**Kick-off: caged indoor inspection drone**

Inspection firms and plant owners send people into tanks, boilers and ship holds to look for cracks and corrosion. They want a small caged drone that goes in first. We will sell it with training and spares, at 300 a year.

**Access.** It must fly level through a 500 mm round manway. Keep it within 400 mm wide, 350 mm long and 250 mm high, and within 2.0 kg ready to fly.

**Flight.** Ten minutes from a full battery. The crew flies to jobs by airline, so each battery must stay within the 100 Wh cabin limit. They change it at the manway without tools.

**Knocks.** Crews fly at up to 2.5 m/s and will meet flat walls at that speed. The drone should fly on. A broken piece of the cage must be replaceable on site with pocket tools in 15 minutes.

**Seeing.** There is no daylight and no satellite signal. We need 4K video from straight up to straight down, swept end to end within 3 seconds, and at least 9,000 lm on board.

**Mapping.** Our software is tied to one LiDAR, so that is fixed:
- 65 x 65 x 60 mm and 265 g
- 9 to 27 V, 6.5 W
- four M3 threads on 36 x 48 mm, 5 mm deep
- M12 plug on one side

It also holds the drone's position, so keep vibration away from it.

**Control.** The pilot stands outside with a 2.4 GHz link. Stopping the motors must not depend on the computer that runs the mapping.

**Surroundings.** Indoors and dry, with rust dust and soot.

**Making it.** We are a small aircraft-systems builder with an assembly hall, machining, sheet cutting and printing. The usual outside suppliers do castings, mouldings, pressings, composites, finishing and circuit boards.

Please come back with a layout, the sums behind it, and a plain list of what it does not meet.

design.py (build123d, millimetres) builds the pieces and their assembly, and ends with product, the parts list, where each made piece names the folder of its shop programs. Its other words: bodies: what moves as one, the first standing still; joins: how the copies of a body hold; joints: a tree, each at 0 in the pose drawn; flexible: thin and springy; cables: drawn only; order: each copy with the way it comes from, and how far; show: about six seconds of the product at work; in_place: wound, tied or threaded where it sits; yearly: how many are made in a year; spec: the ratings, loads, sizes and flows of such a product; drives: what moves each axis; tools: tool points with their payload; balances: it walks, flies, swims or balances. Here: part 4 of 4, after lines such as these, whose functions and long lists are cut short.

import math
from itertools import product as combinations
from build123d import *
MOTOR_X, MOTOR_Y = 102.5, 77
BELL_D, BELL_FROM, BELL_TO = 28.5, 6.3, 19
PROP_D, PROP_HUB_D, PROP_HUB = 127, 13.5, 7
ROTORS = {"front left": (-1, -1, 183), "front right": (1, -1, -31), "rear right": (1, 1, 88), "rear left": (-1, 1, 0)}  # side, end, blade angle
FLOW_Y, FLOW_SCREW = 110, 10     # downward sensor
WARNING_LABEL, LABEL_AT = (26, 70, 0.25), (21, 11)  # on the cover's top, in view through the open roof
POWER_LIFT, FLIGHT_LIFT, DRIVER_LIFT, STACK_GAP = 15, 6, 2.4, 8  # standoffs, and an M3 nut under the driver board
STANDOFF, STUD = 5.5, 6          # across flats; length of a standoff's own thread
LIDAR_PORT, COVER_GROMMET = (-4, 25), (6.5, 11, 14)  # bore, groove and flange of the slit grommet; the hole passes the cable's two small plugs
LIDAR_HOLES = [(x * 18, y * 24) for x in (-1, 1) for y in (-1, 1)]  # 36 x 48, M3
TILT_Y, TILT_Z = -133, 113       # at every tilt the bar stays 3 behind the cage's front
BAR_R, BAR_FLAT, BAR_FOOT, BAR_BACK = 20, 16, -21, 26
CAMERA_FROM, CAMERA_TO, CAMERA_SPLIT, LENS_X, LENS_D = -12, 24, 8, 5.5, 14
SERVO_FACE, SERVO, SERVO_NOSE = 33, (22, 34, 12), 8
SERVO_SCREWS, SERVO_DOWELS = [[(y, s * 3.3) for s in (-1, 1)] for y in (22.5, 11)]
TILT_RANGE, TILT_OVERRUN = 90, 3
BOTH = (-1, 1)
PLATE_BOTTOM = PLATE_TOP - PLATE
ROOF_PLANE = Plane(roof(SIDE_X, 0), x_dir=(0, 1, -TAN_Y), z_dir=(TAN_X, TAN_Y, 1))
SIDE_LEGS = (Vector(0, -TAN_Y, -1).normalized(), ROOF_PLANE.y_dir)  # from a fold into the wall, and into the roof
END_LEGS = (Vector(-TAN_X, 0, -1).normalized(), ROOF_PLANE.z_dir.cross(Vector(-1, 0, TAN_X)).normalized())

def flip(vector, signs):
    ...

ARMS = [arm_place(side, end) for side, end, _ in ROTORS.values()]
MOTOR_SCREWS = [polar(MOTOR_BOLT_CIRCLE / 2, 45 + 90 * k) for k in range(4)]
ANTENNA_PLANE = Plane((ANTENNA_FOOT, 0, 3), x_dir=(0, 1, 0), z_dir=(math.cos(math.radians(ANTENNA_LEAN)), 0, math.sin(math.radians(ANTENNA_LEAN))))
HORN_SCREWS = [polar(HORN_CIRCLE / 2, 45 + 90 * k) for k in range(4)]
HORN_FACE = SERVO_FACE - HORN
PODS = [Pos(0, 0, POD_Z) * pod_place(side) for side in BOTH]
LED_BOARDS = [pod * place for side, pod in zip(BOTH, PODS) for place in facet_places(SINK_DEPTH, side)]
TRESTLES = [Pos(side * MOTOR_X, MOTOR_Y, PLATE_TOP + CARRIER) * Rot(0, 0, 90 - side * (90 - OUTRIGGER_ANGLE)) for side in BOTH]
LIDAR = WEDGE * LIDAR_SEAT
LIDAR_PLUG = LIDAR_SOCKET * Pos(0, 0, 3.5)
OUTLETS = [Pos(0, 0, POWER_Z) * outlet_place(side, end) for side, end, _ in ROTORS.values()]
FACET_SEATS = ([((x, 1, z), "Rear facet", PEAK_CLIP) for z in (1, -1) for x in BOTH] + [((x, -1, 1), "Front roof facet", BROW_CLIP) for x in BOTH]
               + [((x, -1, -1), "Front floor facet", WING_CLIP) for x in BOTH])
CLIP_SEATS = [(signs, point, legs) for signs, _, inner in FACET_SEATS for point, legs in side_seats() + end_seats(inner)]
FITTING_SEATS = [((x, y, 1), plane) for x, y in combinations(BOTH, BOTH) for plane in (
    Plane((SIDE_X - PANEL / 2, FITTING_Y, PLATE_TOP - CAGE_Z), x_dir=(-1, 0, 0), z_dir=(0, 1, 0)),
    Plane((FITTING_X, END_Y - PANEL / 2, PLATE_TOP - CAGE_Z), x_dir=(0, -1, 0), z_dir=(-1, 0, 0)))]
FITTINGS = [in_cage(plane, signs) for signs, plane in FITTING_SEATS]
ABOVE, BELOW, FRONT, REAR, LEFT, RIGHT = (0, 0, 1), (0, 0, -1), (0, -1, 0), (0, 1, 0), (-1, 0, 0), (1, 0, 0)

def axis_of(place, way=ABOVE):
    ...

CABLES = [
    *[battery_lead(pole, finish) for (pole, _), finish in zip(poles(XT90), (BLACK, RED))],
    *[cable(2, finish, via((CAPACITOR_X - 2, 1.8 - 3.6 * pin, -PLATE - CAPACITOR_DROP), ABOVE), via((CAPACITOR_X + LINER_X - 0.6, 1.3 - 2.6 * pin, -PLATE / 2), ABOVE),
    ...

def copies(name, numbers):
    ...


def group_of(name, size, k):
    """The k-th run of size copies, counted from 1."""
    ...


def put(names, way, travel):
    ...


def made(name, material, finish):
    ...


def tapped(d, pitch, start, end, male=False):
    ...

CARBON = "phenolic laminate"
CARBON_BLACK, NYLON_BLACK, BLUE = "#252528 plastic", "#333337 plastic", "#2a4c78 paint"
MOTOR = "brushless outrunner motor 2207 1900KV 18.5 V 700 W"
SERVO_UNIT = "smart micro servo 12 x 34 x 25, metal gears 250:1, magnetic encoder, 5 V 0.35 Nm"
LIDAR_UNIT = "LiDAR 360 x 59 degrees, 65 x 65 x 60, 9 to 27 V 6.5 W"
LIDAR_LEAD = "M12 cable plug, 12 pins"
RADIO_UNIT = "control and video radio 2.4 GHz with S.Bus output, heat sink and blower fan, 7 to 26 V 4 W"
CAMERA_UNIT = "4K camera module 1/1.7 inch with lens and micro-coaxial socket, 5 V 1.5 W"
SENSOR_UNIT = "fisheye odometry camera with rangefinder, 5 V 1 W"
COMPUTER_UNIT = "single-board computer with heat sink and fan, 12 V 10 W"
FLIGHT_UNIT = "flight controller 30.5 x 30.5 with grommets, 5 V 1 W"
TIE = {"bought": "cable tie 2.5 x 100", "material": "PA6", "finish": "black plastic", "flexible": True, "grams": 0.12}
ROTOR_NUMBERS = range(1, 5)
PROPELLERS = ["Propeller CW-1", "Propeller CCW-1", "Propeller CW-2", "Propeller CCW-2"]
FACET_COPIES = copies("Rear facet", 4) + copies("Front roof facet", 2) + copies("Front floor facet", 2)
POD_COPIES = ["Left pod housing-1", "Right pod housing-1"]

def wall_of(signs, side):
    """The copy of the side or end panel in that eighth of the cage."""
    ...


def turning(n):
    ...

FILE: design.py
def cage_joins():
    joins = []
    for n, (signs, _, legs) in enumerate(CLIP_SEATS, 1):
        joins += [[f"Wall tie-{n}", other, "tie"] for other in (f"Corner clip-{n}", wall_of(signs, legs is SIDE_LEGS))]
        joins += [[f"Facet tie-{n}", other, "tie"] for other in (f"Corner clip-{n}", FACET_COPIES[(n - 1) // 4])]
    for n, (signs, _) in enumerate(FITTING_SEATS, 1):
        joins += [[f"Carrier tie-{n}", other, "tie"] for other in (f"Cage fitting-{n}", f"Cage carrier-{1 + (signs[0] > 0)}")]
        joins += [[f"Fitting tie-{n}", other, "tie"] for other in (f"Cage fitting-{n}", wall_of(signs, n % 2))]
    return joins


def cage_order():
    """Fittings on the carriers, walls on the fittings, clips on the walls; then each facet slides into its four clips."""
    steps = [put(f"Cage fitting-{n}", axis_of(place, LEFT), 15) for n, place in enumerate(FITTINGS, 1)]
    steps += [{"put": copies("Carrier tie", 8), "in_place": "tied"}, put("Side panel-1", LEFT, 20), put("Side panel-2", RIGHT, 20), put("Rear panel-1", REAR, 20),
              put(copies("Cheek panel", 2), FRONT, 20), {"put": copies("Fitting tie", 8), "in_place": "tied"}]
    steps += [put(f"Corner clip-{n}", [round(v, 4) for v in flip(-legs[0], signs)], 25) for n, (signs, _, legs) in enumerate(CLIP_SEATS, 1)]
    steps += [{"put": copies("Wall tie", 32), "in_place": "tied"}]
    slide, lift = (SIDE_LEGS[1] + END_LEGS[1]).normalized() * 14, ROOF_PLANE.z_dir * 40
    steps += [{"put": [name], "path": [[round(v, 3) for v in flip(move, signs)] for move in (slide, lift)]} for name, (signs, _, _) in zip(FACET_COPIES, FACET_SEATS)]
    return steps + [{"put": copies("Facet tie", 32), "in_place": "tied"}]


def pod_order(n):
    pod, rearward = PODS[n - 1], axis_of(PODS[n - 1], REAR)
    core = [{"put": [f"Pod heat sink-{n}"]}, put(f"Thermistor-{n}", axis_of(pod, (BOTH[n - 1], 0, 0)), 15)]
    for k in range(4 * n - 3, 4 * n + 1):
        outward = axis_of(LED_BOARDS[k - 1])
        core += [put(f"LED board-{k}", outward, 15), put(group_of("LED", 2, k), outward, 15)]
    return [{"group": f"lamp {n}", "steps": core},
            {"group": f"pod {n}", "steps": [{"put": [POD_COPIES[n - 1]]}, put(f"Pod fan-{n}", rearward, 35), put(f"@lamp {n}", rearward, 40), put(f"Pod lid-{n}", rearward, 20),
                                            put(group_of("Lid screw", 2, n), rearward, 20), {"put": [f"Lead tie-{n}"], "in_place": "tied"}]},
            put(f"@pod {n}", ABOVE, 60), put(group_of("Pod screw", 2, n), BELOW, 30)]


product = {
    "name": "Caged indoor inspection drone",
    "yearly": 300,
    "balances": True,
    "pieces": {
        **{k: v for name in ("Main plate", "Cage carrier", "Bay floor", "Side panel", "Rear panel", "Cheek panel", "Rear facet", "Front roof facet", "Front floor facet")
           for k, v in made(name, CARBON, CARBON_BLACK).items()},
        **made("Corner clip", "PA6", NYLON_BLACK), **made("Cage fitting", "PA6", NYLON_BLACK),
        **{k: v for name in ("Controller cover", "Bay side", "Bay stop", "Capacitor holder", "Terminal cap", "Electronics cover", "Radio cover",
                             "Antenna trestle", "LiDAR wedge", "Camera cradle", "Sensor housing", "Servo cover", "Camera shell", "Camera cap",
                             "Left pod housing", "Right pod housing", "Pod lid") for k, v in made(name, "PA12", NYLON_BLACK).items()},
        **{k: v for name in ("Bay post", "Short post", "Pod heat sink") for k, v in made(name, "aluminium 6061-T6", "#1f1f22 anodised").items()},
        **{k: v for name in ("Tilt hub", "Trunnion") for k, v in made(name, "aluminium 6061-T6", "aluminium").items()},
        **made("Power board", "FR4", "black plastic"), **made("Light driver board", "FR4", "black plastic"),
        **made("LED board", "FR4", "white plastic"),

        "Motor base": {"bought": MOTOR, "material": "aluminium 7075-T6", "finish": BLUE, "grams": 3.2, "threads": [tapped(3, 0.5, (*p, 0), (*p, 4)) for p in MOTOR_SCREWS]},
        "Motor stator": {"bought": MOTOR, "material": "copper", "finish": "copper", "grams": 14},
        "Motor bell": {"bought": MOTOR, "material": "aluminium 7075-T6", "finish": BLUE, "grams": 11},
        "Motor shaft": {"bought": MOTOR, "material": "titanium grade 2", "finish": "steel", "grams": 2.4, "threads": [tapped(5, 0.8, (0, 0, BELL_TO + PROP_HUB + 7.2), (0, 0, BELL_TO + 4), True)]},
        "Motor bearing inner": {"bought": MOTOR, "material": "bearing steel 100Cr6", "finish": "steel", "grams": 0.3},
        "Motor bearing outer": {"bought": MOTOR, "material": "bearing steel 100Cr6", "finish": "steel", "grams": 0.7},
        "Propeller CW": {"bought": "propeller 5 x 4 inch, three blades, clockwise", "material": "PC", "finish": "#3d3a3b plastic", "grams": 3.8},
        "Propeller CCW": {"bought": "propeller 5 x 4 inch, three blades, counter-clockwise", "material": "PC", "finish": "#3d3a3b plastic", "grams": 3.8},
        "Propeller nut": {"bought": "ISO7040 M5", "finish": "#5b8fd0 paint"},
        "Speed controller": {"bought": "brushless speed controller 45 A, 3 to 6 cells, with current sensor and MR30 socket", "material": "FR4", "finish": "black plastic", "grams": 8},
        "Motor plug": {"bought": "MR30 cable plug 30 A", "material": "PA6", "finish": "black plastic", "grams": 1.2},
        "Battery": {"bought": "lithium polymer battery 18.5 V 5200 mAh with protection, thermistor and lead boots", "finish": "#232c44 plastic", "grams": 540},
        "Battery strap": {"bought": "hook-and-loop battery strap 16 x 200 with buckle", "material": "fabric", "finish": "black fabric", "flexible": True, "grams": 3},
        "Pull loop": {"bought": "nylon webbing 10 x 0.6", "material": "fabric", "finish": "black fabric", "flexible": True, "grams": 0.5},
        "Battery bumper": {"bought": "self-adhesive soft polyurethane foam pad 28 x 22 x 3, 30 kPa at a quarter", "material": "foam", "finish": "black rubber"},
        "Roof pad": {"bought": "self-adhesive soft polyurethane foam strip 22 x 8 x 4, 30 kPa at a quarter", "material": "foam", "finish": "black rubber"},
        "Stay tape": {"bought": "cloth harness tape 15 wide", "material": "fabric", "finish": "black fabric", "flexible": True, "grams": 0.2},
        "Battery socket": {"bought": "XT90 board socket 90 A, 120 A for seconds", "material": "PA6", "finish": "black plastic", "grams": 7},
        "Battery plug": {"bought": "XT90-S anti-spark cable plug 90 A, 120 A for seconds, with 5.6 ohm pre-charge resistor and lead-gripping sheath", "material": "PA6", "finish": "black plastic", "grams": 8},
        "Outlet socket": {"bought": "XT30PW-F board socket 30 A", "material": "PA6", "finish": "yellow plastic", "grams": 1.2},
        "Outlet plug": {"bought": "XT30 cable plug 30 A", "material": "PA6", "finish": "black plastic", "grams": 0.9},
        "Capacitor": {"bought": "electrolytic capacitor 2200 uF 35 V, 16 x 31.5", "finish": "black plastic", "grams": 10},
        "Flow sensor": {"bought": "optical flow and range sensor, 5 V 0.5 W", "finish": "black plastic", "grams": 5,
                        "threads": [tapped(2, 0.4, (0, s * FLOW_SCREW, 0), (0, s * FLOW_SCREW, 5)) for s in BOTH]},
        "Flight controller": {"bought": FLIGHT_UNIT, "material": "FR4", "finish": "black plastic", "grams": 9},
        "Grommet": {"bought": FLIGHT_UNIT, "material": "silicone", "finish": "blue rubber", "grams": 0.1},
        "Computer": {"bought": COMPUTER_UNIT, "material": "FR4", "finish": "green plastic", "grams": 36},
        "Computer sink": {"bought": COMPUTER_UNIT, "material": "aluminium 6063-T6", "finish": "aluminium", "grams": 12},
        "Computer fan": {"bought": COMPUTER_UNIT, "material": "PBT-GF30", "finish": "black plastic", "grams": 7},
        **{name: {"bought": f"hexagon standoff M3 x {length}, tapped through", "material": "aluminium 6061-T6", "finish": "aluminium", "threads": [tapped(3, 0.5, (0, 0, 0), (0, 0, length))]}
           for name, length in (("Tall standoff", POWER_LIFT), ("Stack standoff", STACK_GAP))},
        "Low standoff": {"bought": f"hexagon standoff M3 x {FLIGHT_LIFT} with stud", "material": "aluminium 6061-T6", "finish": "aluminium",
                         "threads": [tapped(3, 0.5, (0, 0, FLIGHT_LIFT), (0, 0, 1.5)), tapped(3, 0.5, (0, 0, 0), (0, 0, -STUD), True)]},
        "Cable grommet": {"bought": "slit rubber grommet {} x {} x {}".format(*COVER_GROMMET), "material": "rubber", "finish": "black rubber"},
        "Warning label": {"bought": "self-adhesive printed warning label {} x {} x {}".format(*WARNING_LABEL), "material": "PC", "finish": "yellow plastic"},
        "Radio": {"bought": RADIO_UNIT, "material": "aluminium 6063-T6", "finish": "aluminium", "grams": 30},
        "Radio blower": {"bought": RADIO_UNIT, "material": "PBT-GF30", "finish": "black plastic", "grams": 2},
        "Antenna": {"bought": "flat dipole antenna 2.4 GHz, 22 x 98, self-adhesive", "material": "FR4", "finish": "#3a373a plastic", "grams": 6},
        "Ball damper": {"bought": "silicone ball damper 18 x 10 with pull tails", "material": "silicone", "finish": "#4f463f rubber"},
        "Safety pin": {"bought": "nylon anti-drop pin for ball dampers 4.4 x 24.5", "material": "PA6", "finish": "black plastic"},
        "Safety washer": {"bought": "nylon C-washer 3.6 x 9 x 1.5", "material": "PA6", "finish": "black plastic", "flexible": True},
        "Bar damper": {"bought": "silicone damper 10 x 6 with pull tails", "material": "silicone", "finish": "#4f463f rubber"},
        "Bar pin": {"bought": "nylon anti-drop pin for dampers 2.9 x 20", "material": "PA6", "finish": "black plastic"},
        "Bar washer": {"bought": "nylon C-washer 2.1 x 7.5 x 1.5", "material": "PA6", "finish": "black plastic", "flexible": True},
        "LiDAR body": {"bought": LIDAR_UNIT, "material": "aluminium A380", "finish": "#b9bcc4 paint", "grams": 240, "threads": [tapped(3, 0.5, (*p, 0), (*p, 5)) for p in LIDAR_HOLES]},
        "LiDAR dome": {"bought": LIDAR_UNIT, "material": "PC", "finish": "#16607e plastic", "grams": 18},
        "LiDAR socket": {"bought": LIDAR_UNIT, "material": "brass C360", "finish": "nickel", "grams": 7, "threads": [tapped(12, 1, (0, 0, 10), (0, 0, 3), True)]},
        "LiDAR plug": {"bought": LIDAR_LEAD, "material": "TPU", "finish": "black plastic", "grams": 9},
        "LiDAR plug nut": {"bought": LIDAR_LEAD, "material": "brass C360", "finish": "nickel", "grams": 5, "threads": [tapped(12, 1, (0, 0, 0), (0, 0, 6.5))]},
        "Visual sensor": {"bought": SENSOR_UNIT, "material": "FR4", "finish": "black plastic", "grams": 9},
        "Fisheye lens": {"bought": SENSOR_UNIT, "material": "glass", "finish": "#3c4256 plastic", "grams": 0.2},
        "Camera module": {"bought": CAMERA_UNIT, "material": "FR4", "finish": "black plastic", "grams": 14},
        "Video plug": {"bought": "micro-coaxial cable plug, 20 pins at 0.4, with friction lock", "material": "phosphor bronze", "finish": "gold", "grams": 0.2},
        "Camera lens": {"bought": CAMERA_UNIT, "material": "glass", "finish": "#1b1626 plastic", "grams": 0.2},
        "Servo case": {"bought": SERVO_UNIT, "material": "PC", "finish": "black plastic", "grams": 17,
                       "threads": [tapped(2, 0.4, (SERVO_FACE, *p), (SERVO_FACE + 6, *p)) for p in SERVO_SCREWS]},
        "Servo horn": {"bought": SERVO_UNIT, "material": "aluminium 6061-T6", "finish": "aluminium", "grams": 2,
                       "threads": [tapped(2, 0.4, (HORN_FACE, *p), (SERVO_FACE - 0.2, *p)) for p in HORN_SCREWS]},
        "Cable sleeve": {"bought": "nylon tube 4.4 x 5.4", "material": "PA6", "finish": "white plastic"},
        "Tilt bearing inner": {"bought": "BEARING 688"}, "Tilt bearing outer": {"bought": "BEARING 688"},
        "LED": {"bought": "white power LED 5 x 5, 3 V, 3 A at most; 655 lm from 3.7 W", "finish": "#f5ee78 plastic", "grams": 0.1},
        "Pod fan": {"bought": "axial fan 25 x 25 x 6, 5 V 0.6 W", "material": "PBT-GF30", "finish": "black plastic", "grams": 4},
        "Thermistor": {"bought": "flat PTC thermistor DIN 44081, 100 ohm cold, trips at 80 C, to 180 C", "finish": "yellow plastic", "grams": 0.02},
        "Wall tie": TIE, "Facet tie": TIE, "Carrier tie": TIE, "Fitting tie": TIE, "Lead tie": TIE, "Tail tie": TIE, "Video tie": TIE, "LiDAR tie": TIE,
        "Insert": {"bought": "INSERT M3x4"}, "Stack nut": {"bought": "ISO4032 M3"}, "Servo dowel": {"bought": "ISO2338 2x8"}, "Housing dowel": {"bought": "ISO2338 2x8"},
        # Screws that end in a tapped hole or an insert are set with medium thread locker
        **{name: {"bought": size, "finish": "blackened steel"} for size, names in {
            "ISO7380 M3x5": ["Computer screw", "Tether screw"], "ISO7380 M3x6": ["LiDAR screw", "Board screw"], "ISO7380 M3x8": ["Floor screw", "Cover screw", "Flight controller screw", "Tongue screw"],
            "ISO7380 M3x10": ["Motor screw", "Post screw", "Pod screw"], "ISO7380 M3x12": ["Stack screw"], "ISO10642 M3x10": ["Standoff screw"],
            "ISO4762 M2x5": ["Horn screw", "Lid screw"], "ISO4762 M2x8": ["Flow sensor screw", "Hub screw"], "ISO4762 M2x12": ["Servo screw"],
            "TAPPING 2.2x6.5": ["Radio screw", "Sensor screw", "Flange screw", "Module screw", "Cap screw"],
            "TAPPING 2.2x9.5": ["Controller cover screw", "Holder screw", "Trestle screw", "Cradle screw"]}.items() for name in names},
    },
    "bodies": {
        "airframe": ["Main plate-1"],
        **{f"{name} rotor": [*turning(n), PROPELLERS[n - 1], f"Propeller nut-{n}"] for n, name in enumerate(ROTORS, 1)},
        "camera": ["Camera shell-1", "Camera cap-1", "Camera module-1", "Camera lens-1", "Video plug-1", "Video tie-1", "Trunnion-1", "Cable sleeve-1", "Tilt bearing inner-1", "Tilt hub-1", "Servo horn-1", "Hub screw-1",
                   *copies("Horn screw", 4), *copies("Module screw", 2), *copies("Cap screw", 2)],
    },
    "joins": [
        *cage_joins(),
        *[[f"Speed controller-{n}", "Main plate-1", "glue"] for n in ROTOR_NUMBERS], ["Radio-1", "Electronics cover-1", "glue"],  # double-sided tape
        *[[f"Antenna-{n}", f"Antenna trestle-{n}", "glue"] for n in (1, 2)], *[[f"Roof pad-{n}", "Main plate-1", "glue"] for n in (1, 2)], ["Battery bumper-1", "Bay stop-1", "glue"],
        ["Pull loop-1", "Battery-1", "glue"], ["Tail tie-1", "Main plate-1", "tie"],
        ["Video tie-1", "Camera cap-1", "tie"], ["Video tie-2", "Sensor housing-1", "tie"], ["LiDAR tie-1", "Electronics cover-1", "tie"],
        *[["Battery strap-1", other, "tie"] for other in ("Battery-1", "Bay post-2", "Bay post-4")],  # drawn tight through its buckle and closed by hook and loop
        *[[f"Stay tape-{n}", "Main plate-1", "glue"] for n in (1, 2)], *[[f"Lead tie-{n}", f"Pod lid-{n}", "tie"] for n in (1, 2)],
        ["Computer sink-1", "Computer-1", "glue"], ["Computer fan-1", "Computer sink-1", "glue"],  # they come fitted by the computer's maker
        ["Camera lens-1", "Camera module-1", "glue"], ["Fisheye lens-1", "Visual sensor-1", "glue"],  # cemented in their barrels as sold
        *[[name, "Power board-1", "solder"] for name in ["Battery socket-1", *copies("Outlet socket", 4)]], ["Capacitor-1", "Capacitor holder-1", "glue"],
        # Plugs are held by their sprung contacts, and pulled off by hand
        ["Battery plug-1", "Battery socket-1", "press"], ["Video plug-1", "Camera module-1", "press"],
        *[[f"{plug}-{n}", f"{socket}-{n}", "press"] for plug, socket in (("Outlet plug", "Outlet socket"), ("Motor plug", "Speed controller")) for n in ROTOR_NUMBERS],
        *[[name, "Electronics cover-1", "press"] for name in copies("Insert", 4)],  # knurled and set hot
        ["Cable grommet-1", "Electronics cover-1", "snap"], ["Warning label-1", "Electronics cover-1", "glue"],
        *[[name, other, "snap"] for name in copies("Ball damper", 4) for other in ("Main plate-1", "LiDAR wedge-1")],
        *[[f"{kind} washer-{n}", f"{kind} pin-{n}", "snap"] for kind in ("Safety", "Bar") for n in (1, 2)],
        *[[name, "Servo case-1", "press"] for name in copies("Servo dowel", 2)], *[[name, "Camera cradle-1", "press"] for name in copies("Housing dowel", 2)],
        *[[name, other, "snap"] for name, upper in zip(copies("Bar damper", 4), ["Sensor housing-1", "Servo cover-1", "Camera cradle-1", "Camera cradle-1"]) for other in ("Main plate-1", upper)],
        ["Trunnion-1", "Camera shell-1", "press"], ["Tilt bearing outer-1", "Sensor housing-1", "glue"], ["Cable sleeve-1", "Trunnion-1", "glue"],
        *[[f"LED board-{n}", f"Pod heat sink-{(n + 3) // 4}", "glue"] for n in range(1, 9)], *[[f"Thermistor-{n}", f"Pod heat sink-{n}", "glue"] for n in (1, 2)],  # thermal adhesive
        *[[f"LED-{n}", f"LED board-{(n + 1) // 2}", "solder"] for n in range(1, 17)],
    ],
    "joints": [
        *[{"name": name, "type": "hinge", "on": "airframe", "moves": f"{name} rotor", "at": [side * MOTOR_X, end * MOTOR_Y, PLATE_BOTTOM - BELL_FROM], "axis": [0, 0, 1]}
          for name, (side, end, _) in ROTORS.items()],
        {"name": "tilt", "type": "hinge", "on": "airframe", "moves": "camera", "at": [LENS_X, TILT_Y, TILT_Z], "axis": [-1, 0, 0], "range": [-TILT_RANGE, TILT_RANGE]},
    ],
    "drives": [  # a rotor lifts 4.5 N at 17,400 rpm and 0.05 Nm, and 11.8 N at full speed and 0.13 Nm
        *[{"joint": name, "by": [f"Motor stator-{n}", f"Motor bell-{n}"], "rated": 0.08, "peak": 0.15, "speed": 28000 * 6} for n, name in enumerate(ROTORS, 1)],
        {"joint": "tilt", "by": ["Servo case-1", "Servo horn-1"], "rated": 0.1, "peak": 0.35, "speed": 90},
    ],
    "tools": [{"on": "Camera shell-1", "at": [LENS_X, TILT_Y - BAR_FLAT, TILT_Z], "payload_kg": 0}],
    "cables": CABLES,
    "order": [
        {"put": ["Main plate-1"]},
        put(copies("Cage carrier", 2), ABOVE, 20),
        *[put([f"Motor base-{n}", f"Motor stator-{n}", *group_of("Motor bearing outer", 2, n), *turning(n)], BELOW, 40) for n in ROTOR_NUMBERS],
        put(copies("Motor screw", 16), ABOVE, 25),
        put(copies("Speed controller", 4), ABOVE, 25),
        *[{"put": [f"Motor plug-{n}"], "path": [[round(7 * v, 3) for v in axis_of(arm, LEFT)], [0, 0, 20]]} for n, arm in enumerate(ARMS, 1)],
        put("Flow sensor-1", ABOVE, 25), put(copies("Flow sensor screw", 2), BELOW, 25),
        put("Capacitor holder-1", BELOW, 30), put(copies("Holder screw", 2), ABOVE, 25), put("Capacitor-1", BELOW, 40),
        put(copies("Bay post", 4) + copies("Short post", 2), BELOW, 20), put(copies("Post screw", 6), ABOVE, 25), put(copies("Tether screw", 2), BELOW, 20),
        *[step for n in range(1, 8) for step in (put(f"Tall standoff-{n}", ABOVE, 25), put(f"Standoff screw-{n}", BELOW, 25))],
        *[step for n in range(1, 5) for step in (put(f"Stack screw-{n}", BELOW, 25), put(f"Stack nut-{n}", ABOVE, 20))],
        put("Light driver board-1", ABOVE, 25), put(copies("Stack standoff", 4), ABOVE, 20), {"put": ["Tail tie-1"], "in_place": "tied"},
        {"group": "power", "steps": [{"put": ["Power board-1"]}, put(["Battery socket-1", *copies("Outlet socket", 4)], BELOW, 20)]},
        put("@power", ABOVE, 50), put("Terminal cap-1", ABOVE, 20), put([*copies("Board screw", 2), "Tongue screw-1", *copies("Low standoff", 4)], ABOVE, 25),
        *[put(f"Outlet plug-{n}", axis_of(place), 15) for n, place in enumerate(OUTLETS, 1)],
        put(["Flight controller-1", *copies("Grommet", 4)], ABOVE, 25), put(["Computer-1", "Computer sink-1", "Computer fan-1"], ABOVE, 30),
        put(copies("Flight controller screw", 4) + copies("Computer screw", 4), ABOVE, 25),
        put(copies("Controller cover", 4), ABOVE, 30), put(copies("Controller cover screw", 8), BELOW, 25),
        *[step for n, place in enumerate(TRESTLES, 1) for step in (
            put(f"Antenna trestle-{n}", ABOVE, 20), put(group_of("Trestle screw", 2, n), BELOW, 25), put(f"Antenna-{n}", axis_of(place * ANTENNA_PLANE.location), 20))],
        {"put": copies("Stay tape", 2), "in_place": "wound"},
        # The dampers go into their open brackets on the bench; their lower heads are then pulled through the plate from below
        {"group": "lidar", "steps": [{"put": ["LiDAR wedge-1"]}, put(copies("Ball damper", 4), BELOW, 25), put(["LiDAR body-1", "LiDAR dome-1", "LiDAR socket-1"], axis_of(LIDAR), 20),
                                     put(copies("LiDAR screw", 4), axis_of(LIDAR, BELOW), 45)]},
        put("@lidar", ABOVE, 60), put(copies("Safety pin", 2), BELOW, 30), put("Safety washer-1", LEFT, 20), put("Safety washer-2", RIGHT, 20),
        # The video cable is threaded through the sleeve, tied to the cap and plugged in before the cap closes
        {"group": "camera cap", "steps": [{"put": ["Camera cap-1"]}, {"put": ["Video tie-1"], "in_place": "tied"}]},
        {"group": "camera", "steps": [{"put": ["Camera shell-1"]}, put("Trunnion-1", LEFT, 20), put("Cable sleeve-1", LEFT, 25),
                                      put(["Camera module-1", "Camera lens-1"], REAR, 35), put(copies("Module screw", 2), REAR, 25), put("Video plug-1", REAR, 20),
                                      put("@camera cap", REAR, 25), put(copies("Cap screw", 2), REAR, 25)]},
        {"group": "servo", "steps": [{"put": ["Servo case-1", "Servo horn-1"]}, put(copies("Servo dowel", 2), LEFT, 15), put("Tilt hub-1", LEFT, 20), put(copies("Horn screw", 4), LEFT, 20)]},
        {"group": "hood", "steps": [{"put": ["Servo cover-1"]}, put("Bar damper-2", BELOW, 20)]},
        {"group": "sensor", "steps": [{"put": ["Sensor housing-1"]}, put("Bar damper-1", BELOW, 20), put(["Tilt bearing outer-1", "Tilt bearing inner-1"], RIGHT, 15),
                                      put(["Visual sensor-1", "Fisheye lens-1"], REAR, 50), put(copies("Sensor screw", 2), REAR, 45), {"put": ["Video tie-2"], "in_place": "tied"}]},
        # The sensor housing comes from the front, its leads through the cradle's port, and only then slides onto trunnion and dowels
        {"group": "bar", "steps": [{"put": ["Camera cradle-1"]}, put(copies("Housing dowel", 2), LEFT, 55), put(copies("Bar damper", (3, 4)), BELOW, 20),
                                   put("@servo", RIGHT, 30), put(copies("Servo screw", 2), LEFT, 95), put("@hood", RIGHT, 35),
                                   put(copies("Flange screw", 2), RIGHT, 35), put("@camera", LEFT, 85), put("Hub screw-1", BELOW, 30), {"put": ["@sensor"], "path": [[-7, 0, 0], [0, -50, 0]]},
                                   put(copies("Cradle screw", 3), REAR, 25)]},
        put("@bar", ABOVE, 60), put(copies("Bar pin", 2), BELOW, 30), put("Bar washer-1", LEFT, 10), put("Bar washer-2", RIGHT, 10),
        *pod_order(1), *pod_order(2),
        # The LiDAR's cable is tied into the cover on the bench. With the cover held above, all leads are plugged in; they fold into their loops as it comes down
        {"group": "cover", "steps": [{"put": ["Electronics cover-1"]}, put(copies("Insert", 4), BELOW, 15), put(["Radio-1", "Radio blower-1"], ABOVE, 20),
                                     put("Radio cover-1", ABOVE, 25), put(copies("Radio screw", 2), BELOW, 45), put("Cable grommet-1", ABOVE, 15), {"put": ["LiDAR tie-1"], "in_place": "tied"},
                                     put("Warning label-1", ABOVE, 15)]},
        put("@cover", ABOVE, 90), put(copies("Cover screw", 4), BELOW, 60), put(["LiDAR plug-1", "LiDAR plug nut-1"], axis_of(LIDAR_PLUG), 25),
        {"group": "bay", "steps": [{"put": ["Bay stop-1"]}, put("Battery bumper-1", REAR, 20), put("Bay side-1", LEFT, 20), put("Bay side-2", RIGHT, 20)]},
        put(copies("Roof pad", 2), BELOW, 20), put("@bay", BELOW, 60), put("Bay floor-1", BELOW, 20), put(copies("Floor screw", 4), BELOW, 20),
        *[put(name, BELOW, 50) for name in PROPELLERS], put(copies("Propeller nut", 4), BELOW, 40),
        *cage_order(),
        {"group": "pack", "steps": [{"put": ["Battery-1"]}, put("Pull loop-1", REAR, 30)]},
        put("@pack", REAR, 270), {"put": ["Battery strap-1"], "in_place": "tied"}, put("Battery plug-1", BELOW, 30),
    ],
    "show": [
        {"light": True, "seconds": 0.5},
        *[{"move": {**{name: -side * end * 1080 * k for name, (side, end, _) in ROTORS.items()}, "tilt": tilt}, "seconds": seconds, "steady": True}
          for k, tilt, seconds in ((1, 0, 1), (2.5, TILT_RANGE, 1.3), (5.5, -TILT_RANGE, 2.4), (7, 0, 1.3))],
    ],
    "spec": {"size": [360, 310, 198], "grams": 1800, "volts": 18.5, "watts": 550, "run_hours": 0.167},
}
